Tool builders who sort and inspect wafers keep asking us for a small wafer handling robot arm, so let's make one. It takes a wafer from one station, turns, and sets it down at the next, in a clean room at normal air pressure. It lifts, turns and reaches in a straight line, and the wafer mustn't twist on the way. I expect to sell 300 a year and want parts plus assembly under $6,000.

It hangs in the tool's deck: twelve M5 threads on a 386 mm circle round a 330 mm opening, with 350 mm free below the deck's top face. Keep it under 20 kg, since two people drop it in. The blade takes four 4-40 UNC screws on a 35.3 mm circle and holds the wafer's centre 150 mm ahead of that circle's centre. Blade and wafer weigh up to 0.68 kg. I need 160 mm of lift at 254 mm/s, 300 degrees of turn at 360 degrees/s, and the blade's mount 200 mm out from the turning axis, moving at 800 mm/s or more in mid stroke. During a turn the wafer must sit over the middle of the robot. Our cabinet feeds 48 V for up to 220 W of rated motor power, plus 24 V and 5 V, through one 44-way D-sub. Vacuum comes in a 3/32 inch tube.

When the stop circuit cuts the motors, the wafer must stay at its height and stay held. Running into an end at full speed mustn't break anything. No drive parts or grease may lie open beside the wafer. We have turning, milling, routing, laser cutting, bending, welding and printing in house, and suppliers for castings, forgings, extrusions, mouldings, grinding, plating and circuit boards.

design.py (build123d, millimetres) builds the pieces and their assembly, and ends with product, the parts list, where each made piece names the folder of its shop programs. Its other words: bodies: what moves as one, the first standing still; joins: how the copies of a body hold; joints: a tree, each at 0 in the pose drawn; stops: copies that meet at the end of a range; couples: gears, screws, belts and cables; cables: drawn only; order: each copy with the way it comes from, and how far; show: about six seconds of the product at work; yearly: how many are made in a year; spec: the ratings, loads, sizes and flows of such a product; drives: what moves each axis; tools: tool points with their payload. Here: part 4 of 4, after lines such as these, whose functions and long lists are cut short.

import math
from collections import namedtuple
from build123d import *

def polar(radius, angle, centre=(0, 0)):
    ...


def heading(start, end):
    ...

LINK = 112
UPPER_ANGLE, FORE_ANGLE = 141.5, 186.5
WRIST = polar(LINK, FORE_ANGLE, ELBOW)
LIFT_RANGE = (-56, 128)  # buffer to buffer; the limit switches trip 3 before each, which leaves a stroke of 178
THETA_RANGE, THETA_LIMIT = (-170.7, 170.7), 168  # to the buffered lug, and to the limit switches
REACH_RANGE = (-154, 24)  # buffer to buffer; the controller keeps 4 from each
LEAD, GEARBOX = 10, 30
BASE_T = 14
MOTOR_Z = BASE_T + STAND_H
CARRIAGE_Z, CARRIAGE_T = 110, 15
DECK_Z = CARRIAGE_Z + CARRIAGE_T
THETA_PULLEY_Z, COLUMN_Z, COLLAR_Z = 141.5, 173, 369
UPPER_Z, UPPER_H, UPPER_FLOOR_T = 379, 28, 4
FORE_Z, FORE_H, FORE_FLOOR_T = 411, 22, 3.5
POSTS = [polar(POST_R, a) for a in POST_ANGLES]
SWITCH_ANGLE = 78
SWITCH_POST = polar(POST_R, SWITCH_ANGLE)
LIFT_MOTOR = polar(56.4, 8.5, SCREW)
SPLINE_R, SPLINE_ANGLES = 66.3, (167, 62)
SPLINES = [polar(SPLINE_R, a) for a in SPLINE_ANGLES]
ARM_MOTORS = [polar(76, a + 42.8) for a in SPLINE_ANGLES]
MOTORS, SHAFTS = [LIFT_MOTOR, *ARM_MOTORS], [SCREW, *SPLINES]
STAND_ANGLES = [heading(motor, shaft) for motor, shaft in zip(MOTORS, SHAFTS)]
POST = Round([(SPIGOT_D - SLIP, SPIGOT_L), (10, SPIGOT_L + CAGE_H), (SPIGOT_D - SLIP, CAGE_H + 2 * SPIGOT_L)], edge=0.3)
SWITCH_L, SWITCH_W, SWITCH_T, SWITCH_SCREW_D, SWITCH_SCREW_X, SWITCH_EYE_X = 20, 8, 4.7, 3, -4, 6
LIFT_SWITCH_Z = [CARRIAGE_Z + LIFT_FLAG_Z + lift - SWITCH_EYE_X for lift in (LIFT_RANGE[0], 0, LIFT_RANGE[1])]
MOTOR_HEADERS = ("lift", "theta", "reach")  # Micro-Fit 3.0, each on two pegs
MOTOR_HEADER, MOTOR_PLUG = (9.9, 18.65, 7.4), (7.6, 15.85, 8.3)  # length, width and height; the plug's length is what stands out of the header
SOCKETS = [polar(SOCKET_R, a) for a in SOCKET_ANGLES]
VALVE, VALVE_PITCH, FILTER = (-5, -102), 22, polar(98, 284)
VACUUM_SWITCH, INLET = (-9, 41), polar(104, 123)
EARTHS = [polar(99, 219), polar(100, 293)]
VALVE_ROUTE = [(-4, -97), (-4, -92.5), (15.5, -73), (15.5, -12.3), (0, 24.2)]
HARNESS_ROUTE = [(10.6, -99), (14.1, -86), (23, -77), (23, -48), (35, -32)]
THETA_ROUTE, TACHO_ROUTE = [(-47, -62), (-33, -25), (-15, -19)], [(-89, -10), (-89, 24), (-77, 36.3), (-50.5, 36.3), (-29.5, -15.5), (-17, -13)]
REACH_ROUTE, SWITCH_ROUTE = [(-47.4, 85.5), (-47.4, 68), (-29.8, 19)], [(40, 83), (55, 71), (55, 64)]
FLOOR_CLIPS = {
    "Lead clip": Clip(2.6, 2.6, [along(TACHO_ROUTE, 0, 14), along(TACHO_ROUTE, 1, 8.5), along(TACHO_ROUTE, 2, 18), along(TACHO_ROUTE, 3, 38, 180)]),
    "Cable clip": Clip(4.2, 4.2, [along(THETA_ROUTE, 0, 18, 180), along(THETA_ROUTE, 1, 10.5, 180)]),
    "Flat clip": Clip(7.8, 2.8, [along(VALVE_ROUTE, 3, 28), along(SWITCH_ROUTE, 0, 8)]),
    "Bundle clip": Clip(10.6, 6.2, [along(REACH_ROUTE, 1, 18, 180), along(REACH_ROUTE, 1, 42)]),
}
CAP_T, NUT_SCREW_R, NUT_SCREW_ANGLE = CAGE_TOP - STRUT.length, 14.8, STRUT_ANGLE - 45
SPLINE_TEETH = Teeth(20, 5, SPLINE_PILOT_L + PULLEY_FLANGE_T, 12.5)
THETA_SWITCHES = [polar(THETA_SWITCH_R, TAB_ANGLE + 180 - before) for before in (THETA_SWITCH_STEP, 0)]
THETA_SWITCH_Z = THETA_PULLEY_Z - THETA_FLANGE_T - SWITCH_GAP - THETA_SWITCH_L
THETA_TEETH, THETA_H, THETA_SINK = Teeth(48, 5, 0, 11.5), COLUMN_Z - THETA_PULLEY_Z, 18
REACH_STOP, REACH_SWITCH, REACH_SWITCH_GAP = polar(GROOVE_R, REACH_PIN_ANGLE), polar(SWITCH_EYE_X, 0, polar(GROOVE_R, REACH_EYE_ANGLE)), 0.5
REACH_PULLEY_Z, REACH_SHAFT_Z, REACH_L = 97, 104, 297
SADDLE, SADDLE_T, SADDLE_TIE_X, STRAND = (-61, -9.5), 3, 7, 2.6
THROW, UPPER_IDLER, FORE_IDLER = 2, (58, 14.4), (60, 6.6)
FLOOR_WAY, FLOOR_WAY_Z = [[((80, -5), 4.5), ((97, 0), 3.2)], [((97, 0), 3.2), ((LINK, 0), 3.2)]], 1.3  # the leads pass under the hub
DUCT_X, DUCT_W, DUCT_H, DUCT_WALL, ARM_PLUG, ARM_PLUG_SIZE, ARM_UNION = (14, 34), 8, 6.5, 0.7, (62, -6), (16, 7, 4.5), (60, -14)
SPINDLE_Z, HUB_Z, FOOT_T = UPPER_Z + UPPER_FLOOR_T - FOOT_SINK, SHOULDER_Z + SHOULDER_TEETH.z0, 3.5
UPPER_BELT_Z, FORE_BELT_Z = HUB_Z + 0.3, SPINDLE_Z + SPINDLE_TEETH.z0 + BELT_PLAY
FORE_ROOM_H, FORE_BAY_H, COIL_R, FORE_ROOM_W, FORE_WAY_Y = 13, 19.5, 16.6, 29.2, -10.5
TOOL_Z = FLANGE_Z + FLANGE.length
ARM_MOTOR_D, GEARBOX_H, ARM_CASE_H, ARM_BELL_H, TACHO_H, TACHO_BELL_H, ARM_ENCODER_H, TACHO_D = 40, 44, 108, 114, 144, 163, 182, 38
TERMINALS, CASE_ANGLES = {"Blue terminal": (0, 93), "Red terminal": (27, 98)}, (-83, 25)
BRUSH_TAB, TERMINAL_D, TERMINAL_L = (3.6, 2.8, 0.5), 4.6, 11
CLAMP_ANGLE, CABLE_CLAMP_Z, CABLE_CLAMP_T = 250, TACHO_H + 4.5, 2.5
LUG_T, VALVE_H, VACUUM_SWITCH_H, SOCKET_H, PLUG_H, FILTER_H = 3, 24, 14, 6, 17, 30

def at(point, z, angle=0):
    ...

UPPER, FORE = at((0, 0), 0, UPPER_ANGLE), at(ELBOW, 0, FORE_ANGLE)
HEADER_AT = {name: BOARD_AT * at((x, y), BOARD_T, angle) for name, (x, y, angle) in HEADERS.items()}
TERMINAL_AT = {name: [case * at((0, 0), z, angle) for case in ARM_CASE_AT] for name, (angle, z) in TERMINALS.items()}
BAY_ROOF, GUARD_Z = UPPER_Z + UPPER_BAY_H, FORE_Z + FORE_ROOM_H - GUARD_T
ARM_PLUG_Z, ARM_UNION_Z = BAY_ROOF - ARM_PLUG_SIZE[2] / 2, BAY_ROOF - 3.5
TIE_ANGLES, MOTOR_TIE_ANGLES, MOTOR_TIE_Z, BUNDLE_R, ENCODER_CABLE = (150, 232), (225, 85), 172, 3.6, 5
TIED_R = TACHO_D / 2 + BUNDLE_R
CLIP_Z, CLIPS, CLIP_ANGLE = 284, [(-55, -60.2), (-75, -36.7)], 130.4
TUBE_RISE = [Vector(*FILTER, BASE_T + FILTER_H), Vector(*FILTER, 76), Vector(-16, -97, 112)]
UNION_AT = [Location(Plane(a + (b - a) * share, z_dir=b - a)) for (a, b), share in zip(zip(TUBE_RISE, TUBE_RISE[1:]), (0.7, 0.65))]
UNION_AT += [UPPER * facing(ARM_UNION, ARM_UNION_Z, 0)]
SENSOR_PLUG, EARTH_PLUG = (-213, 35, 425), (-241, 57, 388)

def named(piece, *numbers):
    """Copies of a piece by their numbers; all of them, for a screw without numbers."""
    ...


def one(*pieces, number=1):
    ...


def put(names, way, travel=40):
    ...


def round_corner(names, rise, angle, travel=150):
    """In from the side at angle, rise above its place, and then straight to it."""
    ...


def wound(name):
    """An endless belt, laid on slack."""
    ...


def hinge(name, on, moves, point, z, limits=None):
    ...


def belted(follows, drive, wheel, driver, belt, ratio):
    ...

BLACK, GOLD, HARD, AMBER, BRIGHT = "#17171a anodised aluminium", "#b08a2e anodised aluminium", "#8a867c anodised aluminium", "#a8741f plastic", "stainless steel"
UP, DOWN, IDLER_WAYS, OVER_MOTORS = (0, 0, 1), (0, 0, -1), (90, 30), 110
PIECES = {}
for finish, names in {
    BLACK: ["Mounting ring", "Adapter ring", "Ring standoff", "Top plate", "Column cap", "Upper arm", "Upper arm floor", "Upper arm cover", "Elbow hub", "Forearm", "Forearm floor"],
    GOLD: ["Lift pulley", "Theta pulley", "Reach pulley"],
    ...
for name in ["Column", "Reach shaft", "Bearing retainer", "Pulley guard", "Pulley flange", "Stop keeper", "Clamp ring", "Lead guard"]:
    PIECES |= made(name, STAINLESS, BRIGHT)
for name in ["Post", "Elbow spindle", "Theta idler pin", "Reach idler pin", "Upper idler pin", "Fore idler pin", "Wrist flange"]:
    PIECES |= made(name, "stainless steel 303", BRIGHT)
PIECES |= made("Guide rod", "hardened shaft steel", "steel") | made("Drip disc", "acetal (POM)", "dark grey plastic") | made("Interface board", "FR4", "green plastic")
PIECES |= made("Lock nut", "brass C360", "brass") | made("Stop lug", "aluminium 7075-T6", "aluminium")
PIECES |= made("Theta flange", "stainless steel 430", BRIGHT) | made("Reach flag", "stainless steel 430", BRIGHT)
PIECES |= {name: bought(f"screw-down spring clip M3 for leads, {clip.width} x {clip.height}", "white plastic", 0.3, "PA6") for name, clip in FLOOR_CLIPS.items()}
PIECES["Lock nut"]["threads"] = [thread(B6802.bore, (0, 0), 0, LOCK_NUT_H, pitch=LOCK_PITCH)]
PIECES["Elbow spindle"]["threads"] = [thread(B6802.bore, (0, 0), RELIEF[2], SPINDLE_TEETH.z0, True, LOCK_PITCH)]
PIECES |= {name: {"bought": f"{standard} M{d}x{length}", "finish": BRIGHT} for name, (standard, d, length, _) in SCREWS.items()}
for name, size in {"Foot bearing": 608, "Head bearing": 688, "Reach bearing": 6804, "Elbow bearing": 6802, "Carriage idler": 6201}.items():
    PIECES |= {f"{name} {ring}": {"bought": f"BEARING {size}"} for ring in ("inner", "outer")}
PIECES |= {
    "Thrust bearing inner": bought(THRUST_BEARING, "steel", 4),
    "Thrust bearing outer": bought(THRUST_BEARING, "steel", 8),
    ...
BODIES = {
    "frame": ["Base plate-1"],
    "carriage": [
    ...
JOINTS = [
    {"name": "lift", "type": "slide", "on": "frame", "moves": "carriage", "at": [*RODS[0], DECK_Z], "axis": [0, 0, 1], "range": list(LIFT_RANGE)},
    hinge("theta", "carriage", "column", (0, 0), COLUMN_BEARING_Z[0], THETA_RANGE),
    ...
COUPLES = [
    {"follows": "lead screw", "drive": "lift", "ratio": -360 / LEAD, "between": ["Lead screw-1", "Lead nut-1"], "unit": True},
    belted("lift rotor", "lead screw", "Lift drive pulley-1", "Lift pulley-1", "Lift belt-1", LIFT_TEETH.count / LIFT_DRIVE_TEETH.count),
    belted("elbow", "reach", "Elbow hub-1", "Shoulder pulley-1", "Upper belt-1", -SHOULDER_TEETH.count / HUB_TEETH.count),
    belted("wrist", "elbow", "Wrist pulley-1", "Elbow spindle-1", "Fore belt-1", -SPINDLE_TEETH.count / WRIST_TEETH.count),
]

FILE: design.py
for k, (axis, pulley) in enumerate((("theta", "Theta pulley-1"), ("reach", "Reach pulley-1")), 1):
    nut, spline, output, rotor = (f"{axis} {part}" for part in ("nut", "spline", "output", "rotor"))
    BODIES[nut] = [*one("Spline nut", "Spline pulley", "Pulley flange", number=k), *named("Spline pulley screw", *range(4 * k - 3, 4 * k + 1))]
    BODIES[spline] = [f"Spline shaft-{k}", *one("Drive pulley", "Key", number=k + 2), f"Set screw-{k + 3}", f"Foot bearing inner-{k}", *one("Head bearing inner", "Journal washer", "Journal screw", number=k + 1)]
    BODIES[output] = [*one("Gearbox output", "Drive pulley", "Key", number=k), f"Set screw-{k + 1}"]
    BODIES[rotor] = [f"Arm rotor-{k}"]
    JOINTS += [
        hinge(nut, "carriage", nut, SPLINES[k - 1], DECK_Z),
        hinge(spline, "frame", spline, SPLINES[k - 1], BASE_T),
        hinge(output, "frame", output, ARM_MOTORS[k - 1], MOTOR_Z),
        hinge(rotor, "frame", rotor, ARM_MOTORS[k - 1], MOTOR_Z + ARM_CASE_H),
    ]
    COUPLES += [
        belted(nut, axis, f"Spline pulley-{k}", pulley, f"Carriage belt-{k}", THETA_TEETH.count / SPLINE_TEETH.count),
        {"follows": spline, "drive": nut, "ratio": 1, "between": [f"Spline shaft-{k}", f"Spline nut-{k}"]},
        belted(output, spline, f"Drive pulley-{k}", f"Drive pulley-{k + 2}", f"Spline belt-{k}", 1),
        {"follows": rotor, "drive": output, "ratio": -GEARBOX, "between": [f"Arm rotor-{k}", f"Gearbox output-{k}"], "unit": True},
    ]


def bearing(name, number=1):
    return one(f"{name} inner", f"{name} outer", number=number)


JOINS = [
    *([f"Head bearing inner-{k}", shaft, "press"] for k, shaft in enumerate(("Lead screw-1", "Spline shaft-1", "Spline shaft-2"), 1)),
    *([f"Shaft dowel-{k}", "Reach shaft-1", "press"] for k in range(1, 5)),
    *([f"Reach buffer-{k}", "Shoulder pulley-1", "glue"] for k in (1, 2)),
    *([f"Theta buffer-{k}", "Carriage-1", "glue"] for k in (1, 2)),
    *([f"Post tie-{k}", "Post-2" if k < 3 else "Post-3", "tie"] for k in range(1, 6)),
    *([f"Motor tie-{k}", f"Tachometer-{k}", "tie"] for k in (1, 2)),
    *([f"Dowel-{k}", "Upper arm-1" if k < 3 else "Forearm-1", "press"] for k in range(1, 5)),
    *([f"Harness clip-{k}", "Top plate-1", "glue"] for k in (1, 2)),
    *([name, "Interface board-1", "solder"] for name in ("Controller socket-1", *named("Motor header", 1, 2, 3))),
    *([f"{name}-{k}", f"Arm motor case-{k}", "press"] for name in TERMINALS for k in (1, 2)),
    ["Theta dowel-1", "Theta pulley-1", "press"],
    ["Cap dowel-1", "Column-1", "press"],
    ["Stop pin-1", "Theta pulley-1", "press"],
    ["Reach pin-1", "Upper arm-1", "press"],
    ["Buffer-1", "Carriage-1", "press"],
    ["Buffer-2", "Nut cap-1", "press"],
    ["Thrust washer-1", "Lift pulley-1", "glue"],
    ["Access plug-1", "Upper arm floor-1", "press"],
    ["Lead duct-1", "Upper arm-1", "glue"],
    ["Arm plug-1", "Upper arm-1", "glue"],
    ["Lift flag-1", "Carriage-1", "press"],
    *([f"Reach bearing inner-{k}", "Reach shaft-1", "press"] for k in (1, 2)),
    # Retaining compound
    ["Upper idler inner-1", "Upper idler pin-1", "glue"],
    ["Idler inner-1", "Fore idler pin-1", "glue"],
    ["Carriage idler inner-1", "Theta idler pin-1", "glue"],
    ["Carriage idler inner-2", "Reach idler pin-1", "glue"],
    ["Wrist bearing outer-1", "Forearm-1", "glue"],
    # Pushed in up to their collars
    ["Reach sleeve-1", "Reach pulley-1", "press"],
    ["Elbow sleeve-1", "Elbow spindle-1", "press"],
    ["Wrist sleeve-1", "Wrist flange-1", "press"],
]

ORDER = [
    {"put": ["Base plate-1"]},
    put(named("Bearing housing", 1, 2, 3), DOWN),
    put(bearing("Thrust bearing"), DOWN),
    *(put(bearing("Foot bearing", k), DOWN) for k in (1, 2)),
    put(named("Bearing retainer", 1, 2, 3), DOWN),
    put(named("Retainer screw"), DOWN),
    put([f"{name}-{k + 1}" for name, clip in FLOOR_CLIPS.items() for k in range(len(clip.places))], UP),
    put(named("Clip screw") + named("Board spacer", 1, 2, 3, 4) + named("Guard spacer", 1, 2, 3), UP),
    put(["Interface board-1"], UP),
    put(["Controller socket-1"], UP),
    *(put(one("Motor header", "Motor plug", number=k), UP) for k in (1, 2, 3)),
    put(named("Board screw") + named("Socket screw"), UP),
    *(put(one("Socket", "Plug", number=k), UP) for k in (1, 2, 3)),
    put([*one("Vacuum valve", "Vacuum switch", "Vacuum filter", "Vacuum inlet"), *named("Earth tag", 1, 2)], UP),
    put(named("Lug screw") + named("Earth screw"), UP),
    # The valve's lead and tubes and the harness are laid on the base before the guard goes over them
    put(["Pulley guard-1"], UP),
    put(named("Pulley guard screw"), UP),

    {"group": "column", "steps": [
        {"put": ["Quill-1"]},
        {"group": "theta pulley", "steps": [{"put": ["Theta pulley-1"]}, put(["Stop pin-1"], DOWN), put(["Theta dowel-1"], UP)]},
        put(["@theta pulley"], UP, 140),
        put(bearing("Column bearing"), UP, 100),
        put(["Inner spacer-1"], UP, 100),
        put(["Outer spacer-1"], UP, 100),
        put(bearing("Column bearing", 2), UP),
        put(["Quill cap-1"], UP),
        put(named("Quill cap screw"), UP),
        {"group": "tube", "steps": [{"put": ["Column-1"]}, put(["Cap dowel-1"], UP)]},
        put(["@tube"], UP, 120),
        put(named("Theta screw"), DOWN, 70),
        put(["Theta flange-1"], DOWN),
        put(named("Theta flange screw"), DOWN),
        {"group": "reach shaft", "steps": [{"put": ["Reach shaft-1"]}, put(named("Shaft dowel", 1, 2), DOWN), put(named("Shaft dowel", 3, 4), UP)]},
        put(["@reach shaft"], DOWN, 310),
        put(bearing("Reach bearing"), DOWN),
        put(["Column cap-1"], UP, 50),
        put(named("Collar screw"), UP, 50),
        put(bearing("Reach bearing", 2), UP),
        put(["Shoulder pulley-1"], UP),
        put(named("Shoulder screw"), UP),
        put(["Reach flag-1"], UP),
        put(named("Flag screw"), UP),
        put(named("Reach buffer", 1, 2), UP),
    ]},
    {"group": "carriage", "steps": [
        {"put": ["Carriage-1"]},
        put(["Lift flag-1"], (*polar(1, SWITCH_ANGLE), 0), 20),
        put(["Stop lug-1", *named("Ball bushing", 1, 2), *named("Theta switch", 1, 2)], UP, 70),
        put(named("Theta buffer", 1, 2) + named("Switch nut", 1, 2), UP),
        put(["Stop keeper-1", *named("Upper bushing", 1, 2)], UP),
        # The first pair of bushings is screwed down with a rod pushed through both
        put(named("Keeper screw") + named("Bushing screw", 1, 2), UP),
        put(["Lead saddle-1"], DOWN),
        put(["Saddle screw-1"], DOWN),
        *(put(one("Spline shaft", "Spline nut", "Spline ring", number=k), UP, 140) for k in (1, 2)),
        put(one("Lead screw", "Lead nut"), UP, 140),
        put(named("Cage strut", 1, 2, 3, 4), UP),
        put(["Nut cap-1"], UP, 160),
        put(named("Cage screw"), DOWN, 60),
        put(["Buffer-1"], DOWN, 130),
        put(["Buffer-2"], UP, 160),
        put(["@column"], UP, 220),
        put(named("Quill screw"), DOWN),
        {"group": "reach pulley", "steps": [{"put": ["Reach pulley-1"]}, put(["Reach sleeve-1"], UP)]},
        put(["@reach pulley"], DOWN, 120),
        put(named("Reach screw"), DOWN),
        # A carriage belt is laid on its large pulley and round the bare spline; the spline's pulley then slides into it, flange last
        put(["Pulley flange-1"], UP, 270),
        wound("Carriage belt-1"),
        put(["Spline pulley-1"], UP, 270),
        put(named("Spline pulley screw", 1, 2, 3, 4), UP),
        put(["Pulley flange-2"], DOWN, 120),
        wound("Carriage belt-2"),
        put(["Spline pulley-2"], DOWN, 120),
        put(named("Spline pulley screw", 5, 6, 7, 8), DOWN),
        {"group": "lift pulley", "steps": [{"put": ["Lift pulley-1"]}, put(["Drip disc-1"], UP), put([*named("Drip screw"), "Thrust washer-1"], UP)]},
        put(["@lift pulley"], DOWN, 50),
        put(named("Key", 3, 4), (-1, 0, 0), 10),
        put(named("Drive pulley", 3, 4), DOWN),
        put(named("Set screw", 4, 5, 6), (1, 0, 0), 15),
        *(put(bearing("Head bearing", k), UP) for k in (1, 2, 3)),
    ]},
    # The three motor belts are hung loose on their shafts' pulleys before these go into the base
    put(["@carriage"], UP, 50),
    put(named("Journal washer", 1, 2, 3), DOWN),
    put(named("Journal screw"), DOWN),
    put(named("Guide rod", 1, 2), UP, 300),
    put(named("Rod screw"), DOWN),
]
for k, (parts, keys, pulley, belt) in enumerate((
    (one("Lift motor flange", "Lift motor case", "Lift brake", "Lift encoder", "Lift encoder plug", "Lift rotor"), [], "Lift drive pulley-1", "Lift belt-1"),
    *((one("Gearbox case", "Gearbox output", "Arm motor case", "Arm motor bell", "Tachometer", "Tachometer bell", "Arm encoder", "Arm rotor", number=n), [f"Key-{n}"], f"Drive pulley-{n}", f"Spline belt-{n}") for n in (1, 2)),
), 1):
    side, out = STAND_ANGLES[k - 1], heading((0, 0), MOTORS[k - 1])
    ORDER += [
        {"group": f"motor {k}", "steps": [
            {"put": parts},
            *(put([key], (*polar(-1, side), 0), 10) for key in keys),
            put([f"Motor stand-{k}"], DOWN),
            put(named("Motor screw", *range(4 * k - 3, 4 * k + 1)), DOWN),
            put([pulley], DOWN),
            put([f"Set screw-{k}"], (*polar(1, side), 0), 20),
        ]},
        round_corner([f"@motor {k}"], 22, out, 100),
        # The belt is passed up between the stand's wall and the pulley's flange while the stand is held a little toward its shaft
        wound(belt),
    ]
ORDER += [
    put(named("Stand screw"), DOWN),
    *(put([f"{name}-{k}"], (*polar(1, case + angle), 0), 15) for name, (angle, _) in TERMINALS.items() for k, case in enumerate(CASE_ANGLES, 1)),
    {"group": "switch post", "steps": [
        {"put": ["Switch post-1"]},
        put(named("Proximity switch", 1, 2, 3), (*polar(-1, SWITCH_ANGLE), 0)),
        put(named("Switch screw", 1, 2, 3), (*polar(-1, SWITCH_ANGLE), 0)),
    ]},
    put(["@switch post"], (*polar(1, SWITCH_ANGLE), 0)),
    put(named("Post", 1, 2, 3), UP, 300),
    put([*named("Post screw", 1, 2, 3), "Switch post screw-1"], DOWN),
    {"group": "top", "steps": [{"put": ["Top plate-1"]}, put(["Adapter ring-1", *named("Harness clip", 1, 2)], DOWN), put(named("Plate screw"), UP)]},
    # With the carriage run up, rods and shafts stand in line for the top plate
    put(["@top"], UP, 130),
    put([*named("Post screw", 4, 5, 6), "Switch post screw-2"], UP),
    # Now that rods and shafts are held at both ends, the carriage is run down, which leaves 190 for a driver. The second pair of bushings, the spline rings
    # and the lead nut are screwed down where they then stand, with the carriage belts still slack; the idlers come after, and tighten them
    round_corner(named("Bushing screw", 3, 4), OVER_MOTORS, IDLER_WAYS[0]),
    *(round_corner(named("Spline screw", *range(4 * k + 1, 4 * k + 5)), OVER_MOTORS, angle) for k, angle in enumerate(SPLINE_ANGLES)),
    round_corner(named("Nut screw"), OVER_MOTORS, NUT_SCREW_ANGLE + 90),
    {"group": "theta idler", "steps": [{"put": ["Theta idler pin-1"]}, put(bearing("Carriage idler"), UP)]},
    round_corner(["@theta idler"], OVER_MOTORS, IDLER_WAYS[0]),
    round_corner(["Theta idler screw-1"], OVER_MOTORS, IDLER_WAYS[0]),
    {"group": "reach idler", "steps": [{"put": ["Reach idler pin-1"]}, put(bearing("Carriage idler", 2), DOWN)]},
    round_corner(["@reach idler"], -20, IDLER_WAYS[1]),
    round_corner(["Carriage idler screw-1"], OVER_MOTORS, IDLER_WAYS[1]),
    put(named("Ring standoff", 1, 2, 3), UP),
    put(["Mounting ring-1"], UP, 110),
    put(named("Ring screw"), UP),
    {"group": "elbow", "steps": [
        {"put": ["Elbow spindle-1"]},
        put(["Elbow hub-1", "Elbow sleeve-1"], UP),
        put(bearing("Elbow bearing"), UP),
        put(one("Elbow spacer", "Spindle spacer"), UP),
        put(bearing("Elbow bearing", 2), UP),
        put(["Lock nut-1", "Clamp ring-1"], UP),
        put(named("Clamp screw"), UP),
    ]},
    # Both links are built upside down on the bench, with their floors off. The fore belt is laid on and meshed in view, and its idler turned until it is tight
    {"group": "forearm", "steps": [
        {"put": ["Forearm-1"]},
        put([*named("Dowel", 3, 4), "Lead guard-1"], DOWN),
        put(named("Guard screw"), DOWN),
        put(bearing("Wrist bearing"), UP),
        put(["Wrist collar-1"], DOWN),
        put(["Wrist pulley-1"], DOWN),
        put(["Wrist flange-1"], UP),
        put(named("Wrist screw"), UP),
        put(["Wrist sleeve-1"], UP),
        wound("Fore belt-1"),
        put(["@elbow"], DOWN),
        put(named("Hub screw"), DOWN),
        {"group": "fore idler", "steps": [{"put": ["Fore idler pin-1"]}, put(bearing("Idler"), DOWN)]},
        put(["@fore idler"], DOWN),
        put(["Idler screw-1"], DOWN),
        put(["Forearm floor-1"], DOWN),
        put(named("Fore floor screw"), DOWN),
    ]},
    {"group": "arm", "steps": [
        {"put": ["Upper arm-1"]},
        put([*named("Dowel", 1, 2), *one("Reach pin", "Lead duct", "Arm plug"), "Proximity switch-4"], DOWN),
        put(["Reach switch screw-1"], DOWN),
        put(["@forearm"], UP),
        wound("Upper belt-1"),
        put(["Upper arm floor-1"], DOWN),
        put(named("Upper floor screw", 1, 2, 3, 4) + named("Nose screw") + named("Spindle screw") + ["Access plug-1"], DOWN),
    ]},
    # Without its idler the upper belt springs out against the wall, and passes over the shoulder pulley without meshing
    put(["@arm"], UP),
    put(named("Arm screw"), UP),
    # With the lift run up and both links held in line, the belt is drawn into mesh through the cover's opening. Its idler goes in slack side first, and is turned until it is tight
    {"group": "upper idler", "steps": [{"put": ["Upper idler pin-1"]}, put(bearing("Upper idler"), DOWN)]},
    put(["@upper idler"], (*polar(1, UPPER_ANGLE), 0), 200) | {"path": [[*polar(THROW * math.sqrt(2), UPPER_ANGLE + 135), 0], [0, 0, -35], [*polar(200, UPPER_ANGLE), 0]]},
    put(["Upper idler screw-1"], DOWN, 30),
    put(["Tube union-3"], DOWN, 30),
    round_corner(["Upper arm cover-1"], -20, UPPER_ANGLE, 200),
    put(named("Upper floor screw", 5, 6, 7, 8), DOWN, 20),
    put(["Cable clamp-1"], (*polar(1, CLAMP_ANGLE), 0), 20),
    put(["Cable clamp screw-1"], (*polar(1, CLAMP_ANGLE), 0), 20),
    *({"put": [name], "in_place": "tied"} for name in named("Post tie", 1, 2, 3, 4, 5) + named("Motor tie", 1, 2) + named("Bundle tie", 1, 2, 3, 4)),
    put(named("Tube union", 1, 2), (0, -1, 0)),
    put(one("Sensor plug", "Earth plug"), (-1, 0, 0)),
    put(["Shroud-1"], DOWN, 320),
    put(named("Shroud screw"), DOWN),
]


def cable(d, finish, *legs):
    """A cable along its legs (body, corners), each corner rounded to a little over three diameters. It hangs free from one leg to the next."""
    through = []
    for body, points in legs:
        corners = [Vector(p) for p in points]
        ways = [(b - a).normalized() for a, b in zip(corners, corners[1:])]
        path = [(corners[0], ways[0])]
        for corner, before, after in zip(corners[1:], ways, ways[1:]):
            reach = max(3.3 * d * math.tan(math.radians(before.get_angle(after)) / 2), 1.5)
            path += [(corner - before * reach, before), (corner + after * reach, after)]
        through += [[body, [round(v, 2) for v in p], [round(v, 3) for v in way]] for p, way in [*path, (corners[-1], ways[-1])]]
    return {"d": d, "finish": finish, "through": through}


def fixed(d, finish, *corners):
    return cable(d, finish, ("frame", corners))


def on(place, *points):
    return [tuple((place * Pos(p)).position) for p in points]


def header(name, aside=0, out=11):
    """Straight into the plug on one of the board's headers, from out before the header's mouth."""
    return on(HEADER_AT[name], (out, aside, 3), (MOTOR_PLUG[0] if name in MOTOR_HEADERS else 0, aside, 3))


def lane(route, aside=0, d=2.4, over=0):
    """The corners of a lead that lies on the base, or over another, aside to the right of a route."""
    corners = [Vector(p) for p in route]
    rights = [(b - a).normalized().cross(Vector(UP)) for a, b in zip(corners, corners[1:])]
    mitres = [(a + b) / (1 + a.dot(b)) for a, b in zip([rights[0], *rights], [*rights, rights[-1]])]
    return [tuple(corner + mitre * aside + Vector(0, 0, BASE_T + over + d / 2 + 0.1)) for corner, mitre in zip(corners, mitres)]


def beside(centre, radius, angle, z):
    return *polar(radius, angle, centre), z


def from_terminal(name, motor, out):
    return on(TERMINAL_AT[name][motor], *((ARM_MOTOR_D / 2 + TERMINAL_D / 2, TERMINAL_L / 2 + y, 0) for y in (0, out)))


def in_post_ties(out, aside, z):
    return on(at(POSTS[2], 0, TIE_ANGLES[1]), (POST.d / 2 + BUNDLE_R + out, aside, z))[0]


def harness(k):
    """Strand k (-2 to 2) of the flat bundle: up the front, across under the top plate and down to the rolling loop."""
    s = 3.8 * k
    return [(-19.5 + s, -100, 116), (-10 + s, -100, CLIP_Z + s), (-45, -72, CLIP_Z + s), (-95 - 0.65 * s, -13.2 + 0.76 * s, CLIP_Z + s), (-95, -12 + s, LOOP_Z)]


def from_board(k, aside):
    """From the harness header, under the pulley guard, to the foot of the bundle."""
    route = lane(HARNESS_ROUTE, aside)
    return [*header("harness", 1.8 * aside)[::-1], *route[::-1], (*route[0][:2], 40), (2.5 + STRAND * k, -100, 54), (-15 + 3 * k, -100, 86)]


def in_saddle(k):
    """Strand k: up from the rolling loop, and in through the saddle under the carriage."""
    y, z = SADDLE[1] + STRAND * k, CARRIAGE_Z - SADDLE_T - 1.6
    return [(SADDLE[0] - 5, y, z - 9), (SADDLE[0] - 5, y, z), (SADDLE[0] + SADDLE_TIE_X + 2, y, z)]


def to_theta_switch(k, switch):
    return "carriage", [*in_saddle(k), (*switch, in_saddle(k)[-1][2]), (*switch, THETA_SWITCH_Z)]


def to_shoulder(k, *end):
    """Strand k (-1 to 1): under the reach pulley, up its shaft, and out through the duct."""
    v, low, (_, y, z) = -ARM_STRAND * k, REACH_PULLEY_Z - 8, in_saddle(k)[-1]
    return [
        ("carriage", [*in_saddle(k)[:2], (-46, y, z), (-46, y, low), *on(UPPER, (0, v, low), (0, v, REACH_PULLEY_Z + 1))]),
        ("upper arm", on(UPPER, (-1, v, COLLAR_Z), (-1, v, DUCT_Z), (DUCT_X[1] + 5, v, DUCT_Z), *end)),
    ]


def arm_plug(side, aside):
    """Straight into the arm plug's inner (-1) or outer (1) end."""
    return [(ARM_PLUG[0] + side * (ARM_PLUG_SIZE[0] / 2 + out), ARM_PLUG[1] + aside, ARM_PLUG_Z) for out in (8, 0)]


def to_wrist(k, d, *start):
    """Strand k (-1 to 1): down inside the upper belt, up the spindle, once round over it, along the forearm, and out through the wrist."""
    v, z, floor, sump, turn = -ARM_STRAND * k, FORE_Z + FORE_ROOM_H + 3.2 + 2 * k, UPPER_Z + FLOOR_WAY_Z + 1.4, FORE_Z + 0.4, 6.7 * d - 1.2
    coil = [(-1.2, v, z), (turn, v, z), (turn, 13.4, z), (-5.6, 13.4, z), (-13.4, 5.6, z), (-13.4, FORE_WAY_Y, z)]
    return [
        ("upper arm", on(UPPER, *start, (84, v - 4, floor), (97, v, floor), (LINK + 0.5, v, floor), (LINK + 0.5, v, HUB_Z + 9))),
        ("forearm", on(FORE, (-1.2, v, FORE_Z + 4), *coil, (64, FORE_WAY_Y, z), (84, v - 4, z), (95, v, sump), (LINK + 0.5, v, sump), (LINK + 0.5, v, FORE_BELT_Z + 6))),
        ("hand", on(FORE, (LINK, v, TOOL_Z), (LINK, v, TOOL_Z + 4))),
    ]


def arch(v, end, rise):
    """A lead's free bow, from the wrist's middle over to a point in plan."""
    start, z = Vector(on(FORE, (LINK, v, 0))[0]), TOOL_Z + 4
    turns = [math.radians(a) for a in range(36, 181, 18)]
    return [tuple(start + (Vector(end) - start) * (1 - math.cos(t)) / 2 + Vector(0, 0, z + rise * math.sin(t))) for t in turns]


BARB = (-142, 93)
LOOP_Z, FLOOR_Z, PLUG_Z, DUCT_Z, ARM_STRAND = 80, BASE_T + 3, BASE_T + PLUG_H, BAY_ROOF - 4.3, 1.8
RED, GREEN, BLUE, WHITE, GREY, DARK, TUBE = (f"{colour} plastic" for colour in ("#b3202c", "#2f9e6b", "#2c4f94", "white", "#a9aaa6", "#1d2230", "#d9787d"))
THETA_MOTOR, REACH_MOTOR = ARM_MOTORS
UNION_ENDS = [(ARM_UNION[0] + x, ARM_UNION[1], ARM_UNION_Z) for x in (-10, -4, 4, 17)]

# The controller is a cabinet of its own, with the amplifiers and their fuses; its cable ends at the board's 44-way socket.
#   Its stop circuit cuts the 48 V and the brake's output, so that the brake drops; the valve stays on and keeps the wafer.
#   It also closes 56 ohm across each of the theta and reach motors, which brakes them.
# 48 V, 2.3 A, 4.6 A peak: lift motor; red and black leads, connector 1, header "lift".
# 48 V, 1.6 A, 2.1 A peak each: theta motor (blue and red leads, connector 2, header "theta") and reach motor (blue and red, in a dark sleeve, header "reach").
# 24 V, 1 A, through a resettable fuse on the board: brake 0.25 A (connector 1); valve 0.04 A and vacuum switch (header "vacuum"), each coil on an output of the controller;
#   three lift switches (header "switches"); two theta switches (white leads) and, by the dark lead and the arm plug, the reach switch and the wafer sensor (header "harness"), each on an input.
#   Homing retracts the arm first, by the reach switch; theta and lift follow.
# 5 V, 0.3 A: three encoders, on the counter inputs; the black and the two grey cables. Tachometers: connector 3 and header "reach".
# Earth: base plate to the board's screen, and the green lead to the blade.
CABLES = [
    fixed(3, DARK, beside(LIFT_MOTOR, 24.5, -26, 184), in_post_ties(0, -1.9, 172), in_post_ties(0, -1.9, 46), (*SOCKETS[0], PLUG_Z)),
    fixed(1.8, RED, beside(LIFT_MOTOR, 25.5, -33, 149), (98, -76, 196), (108, -70, 186), in_post_ties(0, 2.4, 146), in_post_ties(0, 2.4, 46), (SOCKETS[0][0] + 2, SOCKETS[0][1], PLUG_Z)),
    fixed(1.8, DARK, beside(LIFT_MOTOR, 25.5, -36, 147), in_post_ties(1.6, 1, 140), in_post_ties(1.6, 1, 46), (SOCKETS[0][0], SOCKETS[0][1] - 2, PLUG_Z)),
    fixed(1.8, DARK, beside(LIFT_MOTOR, 24.5, -20, 163), in_post_ties(-1.6, 1, 154), in_post_ties(-1.6, 1, 46), (SOCKETS[0][0] + 2, SOCKETS[0][1] + 2, PLUG_Z)),
    fixed(4, DARK, (68, -76, 24), (73.6, -66, FLOOR_Z + 2), (77, -44, FLOOR_Z + 2), *header("lift", 0, 24)),
    fixed(ENCODER_CABLE, GREY, beside(THETA_MOTOR, 19.5, MOTOR_TIE_ANGLES[0], 214), beside(THETA_MOTOR, TIED_R, MOTOR_TIE_ANGLES[0], 198), beside(THETA_MOTOR, TIED_R, MOTOR_TIE_ANGLES[0], 166), (-88, -60, 66), (-50, -80, 72),
          beside(POSTS[1], 8.6, TIE_ANGLES[0], 108), beside(POSTS[1], 8.6, TIE_ANGLES[0], 152), (-41, -55, 152), (-44, -68, 56), (*SOCKETS[1], PLUG_Z)),
    fixed(2, BLUE, *from_terminal("Blue terminal", 0, 9), (-49, -62, 50), (SOCKETS[1][0] - 3, SOCKETS[1][1] + 2, PLUG_Z)),
    fixed(2, RED, *from_terminal("Red terminal", 0, 7.5), (-46, -60, 50), (SOCKETS[1][0] + 3, SOCKETS[1][1], PLUG_Z)),
    fixed(2.4, BLUE, beside(THETA_MOTOR, 19, 185, 166), (-92, -38, 156), (-96, -30, 60), (*SOCKETS[2], PLUG_Z)),
    fixed(4, GREY, (-54, -80, 23), *lane(THETA_ROUTE, d=4), *header("theta", 2, 24)),
    fixed(2.4, BLUE, (-95, -26, 23), *lane(TACHO_ROUTE), *header("theta", -4, 20)),
    fixed(ENCODER_CABLE, GREY, beside(REACH_MOTOR, 19.5, MOTOR_TIE_ANGLES[1], 214), beside(REACH_MOTOR, TIED_R, MOTOR_TIE_ANGLES[1], 198), beside(REACH_MOTOR, TIED_R, MOTOR_TIE_ANGLES[1], 166),
          beside(REACH_MOTOR, 26, 110, 110), beside(REACH_MOTOR, 27, 135, 60), *lane(REACH_ROUTE, 0.1, ENCODER_CABLE), *header("reach", 1, 34)),
    fixed(2, BLUE, *from_terminal("Blue terminal", 1, 7.5), beside(REACH_MOTOR, 24, 75, 106)),
    fixed(2, RED, *from_terminal("Red terminal", 1, 7.5), beside(REACH_MOTOR, 24, 79, 106)),
    fixed(3, DARK, *(beside(REACH_MOTOR, *place) for place in ((24, 77, 106), (24, 92, 80), (23.5, 122, 60), (24.5, 154, 50))),
          *lane([(REACH_ROUTE[0][0], 79), *REACH_ROUTE[1:]], -3.6, 3, 2.7), *header("reach", -4, 26)),
    fixed(2.4, BLUE, beside(REACH_MOTOR, 19, 140, 166), beside(REACH_MOTOR, 24, 146, 152), beside(REACH_MOTOR, 30, 154, 50), *lane(REACH_ROUTE, 3.9), (-27, -4, FLOOR_Z), *header("reach", 5.5, 20)),
    *(fixed(2, DARK, *on(at(SWITCH_POST, 0, SWITCH_ANGLE), (-7.4, 0, z - SWITCH_L / 2), (-7.4, 0, z - 14), *((1.2 * k - 6.2, -6.5 - 2.2 * k, low) for low in (z - 23, BASE_T + 1.1))),
            *lane(SWITCH_ROUTE, 2.2 - 2.2 * k, 2), *header("switches", -3 * k)) for k, z in enumerate(LIFT_SWITCH_Z)),
    fixed(2.4, DARK, *lane(VALVE_ROUTE, STRAND)[:-1], (-0.8, 32.8, BASE_T + 1.3), *header("vacuum", 3)),
    fixed(2.4, DARK, (VACUUM_SWITCH[0] + 8, VACUUM_SWITCH[1], 25), *header("vacuum", 0, 13)),
    fixed(2.4, TUBE, *lane(VALVE_ROUTE, -STRAND), *lane(REACH_ROUTE, -3.9)[:0:-1], *lane([(-43.5, INLET[1]), polar(4, 0, INLET)])),
    fixed(2.4, TUBE, (VALVE[0] + 8, VALVE[1] - 2, 31), (12, -104, 30), beside(FILTER, 8.5, 222, 29)),
    fixed(2.4, TUBE, *lane([*VALVE_ROUTE[:-1], (-3.8, 33), (-3.8, VACUUM_SWITCH[1] - 5)])),
    fixed(1.5, DARK, beside(EARTHS[1], 4, 30, 15), (53, -82, FLOOR_Z + 3), (58, -83, 24)),
    fixed(1.5, GREEN, beside(EARTHS[0], 4, 130, 15), (-90, -50, FLOOR_Z + 4), (-97, -34, 24)),
    cable(2.4, WHITE, ("frame", from_board(-2, -2.2) + harness(-2)), to_theta_switch(-2, THETA_SWITCHES[1])),
    cable(2.4, WHITE, ("frame", from_board(2, 2.2) + harness(2)), to_theta_switch(2, THETA_SWITCHES[0])),
    cable(1.5, DARK, ("frame", from_board(-1, 0) + harness(-1)), *to_shoulder(-1, *arm_plug(-1, 2))),
    cable(1.5, DARK, ("upper arm", on(UPPER, (REACH_SWITCH[0] + SWITCH_L / 2, REACH_SWITCH[1], 398.3), (40, REACH_SWITCH[1], 398.3), *arm_plug(-1, -2)))),
    # The leads are laid untwisted with the elbow at the middle of its range
    cable(1.5, DARK, *to_wrist(-1, 1.5, *arm_plug(1, 2)[::-1]), ("forearm", [*arch(ARM_STRAND, SENSOR_PLUG[:2], 13), (*SENSOR_PLUG[:2], SENSOR_PLUG[2] + 6)])),
    cable(2, BLUE, ("forearm", [(*SENSOR_PLUG[:2], SENSOR_PLUG[2] - 6), (-218, 37, 408), (-226, 42, 390), (-226, 42, 376), (-221, 42, 368)])),
    cable(5, DARK, ("forearm", [(-221, 42, 368), (-213, 42, 359)])),
    cable(1.5, GREEN, ("frame", [beside(EARTHS[1], 4, 120, 15), (33, -84, 64), (-14, -98, 102), *harness(1)]), *to_shoulder(1, *arm_plug(-1, 0))),
    cable(1.5, GREEN, *to_wrist(1, 1.5, *arm_plug(1, -2)[::-1]), ("forearm", [*arch(-ARM_STRAND, EARTH_PLUG[:2], 16), (*EARTH_PLUG[:2], EARTH_PLUG[2] + 6)])),
    cable(2, TUBE, ("frame", [TUBE_RISE[0], UNION_AT[0].position, TUBE_RISE[1], UNION_AT[1].position, TUBE_RISE[2], (-18.8, -100, 126), *harness(0)[1:]]), *to_shoulder(0, *UNION_ENDS[:2])),
    cable(2, TUBE, *to_wrist(0, 2, *UNION_ENDS[2:]), ("forearm", [*arch(0, BARB, 18), (*BARB, 404)])),
    cable(4, BRIGHT, ("forearm", [(*BARB, 404), (*BARB, 397)])),
]

product = {
    "name": "Wafer handling robot",
    "yearly": 300,
    "pieces": PIECES,
    "bodies": BODIES,
    "joins": JOINS,
    "joints": JOINTS,
    "couples": COUPLES,
    "stops": [
        *({"joint": "lift", "at": end, "between": pair} for end, pair in zip(LIFT_RANGE, (["Buffer-1", "Thrust washer-1"], ["Buffer-2", "Top plate-1"]))),
        *({"joint": "theta", "at": end, "between": ["Stop pin-1", "Stop lug-1"]} for end in THETA_RANGE),
        *({"joint": "reach", "at": end, "between": ["Reach pin-1", f"Reach buffer-{k}"]} for k, end in enumerate(REACH_RANGE, 1)),
    ],
    # Lift: 0.195 N m x 66/24 on a lead of 10, at 60%. Theta and reach: 0.13 N m x 72, at 65%; their amplifiers' 2.1 A give the peak of 8 N m, which the belts bear.
    "drives": [
        {"joint": "lift", "by": ["Lift motor case-1", "Lift rotor-1"], "rated": 200, "peak": 400, "speed": 254, "brake": True},
        {"joint": "theta", "by": ["Arm motor case-1", "Arm rotor-1"], "rated": 5, "peak": 8, "speed": 360},
        {"joint": "reach", "by": ["Arm motor case-2", "Arm rotor-2"], "rated": 4, "peak": 8, "speed": 240, "with": "theta"},
    ],
    "tools": [{"on": "Wrist flange-1", "at": [*WRIST, TOOL_Z], "payload_kg": 0.68}],
    "cables": CABLES,
    "order": ORDER,
    "show": [
        {"move": {"reach": 12, "lift": -20}, "seconds": 0.7},
        {"move": {"lift": -8}, "seconds": 0.4},
        {"move": {"reach": -50}, "seconds": 0.9},
        {"move": {"theta": 150, "lift": 110}, "seconds": 1.4},
        {"move": {"reach": 12}, "seconds": 0.9},
        {"move": {"lift": 98}, "seconds": 0.4},
        {"move": {"reach": -50}, "seconds": 0.8},
        {"move": {"theta": 0, "lift": 0, "reach": 0}, "seconds": 1.3},
    ],
    "spec": {"grams": 16800, "volts": 48, "watts": 220},
}
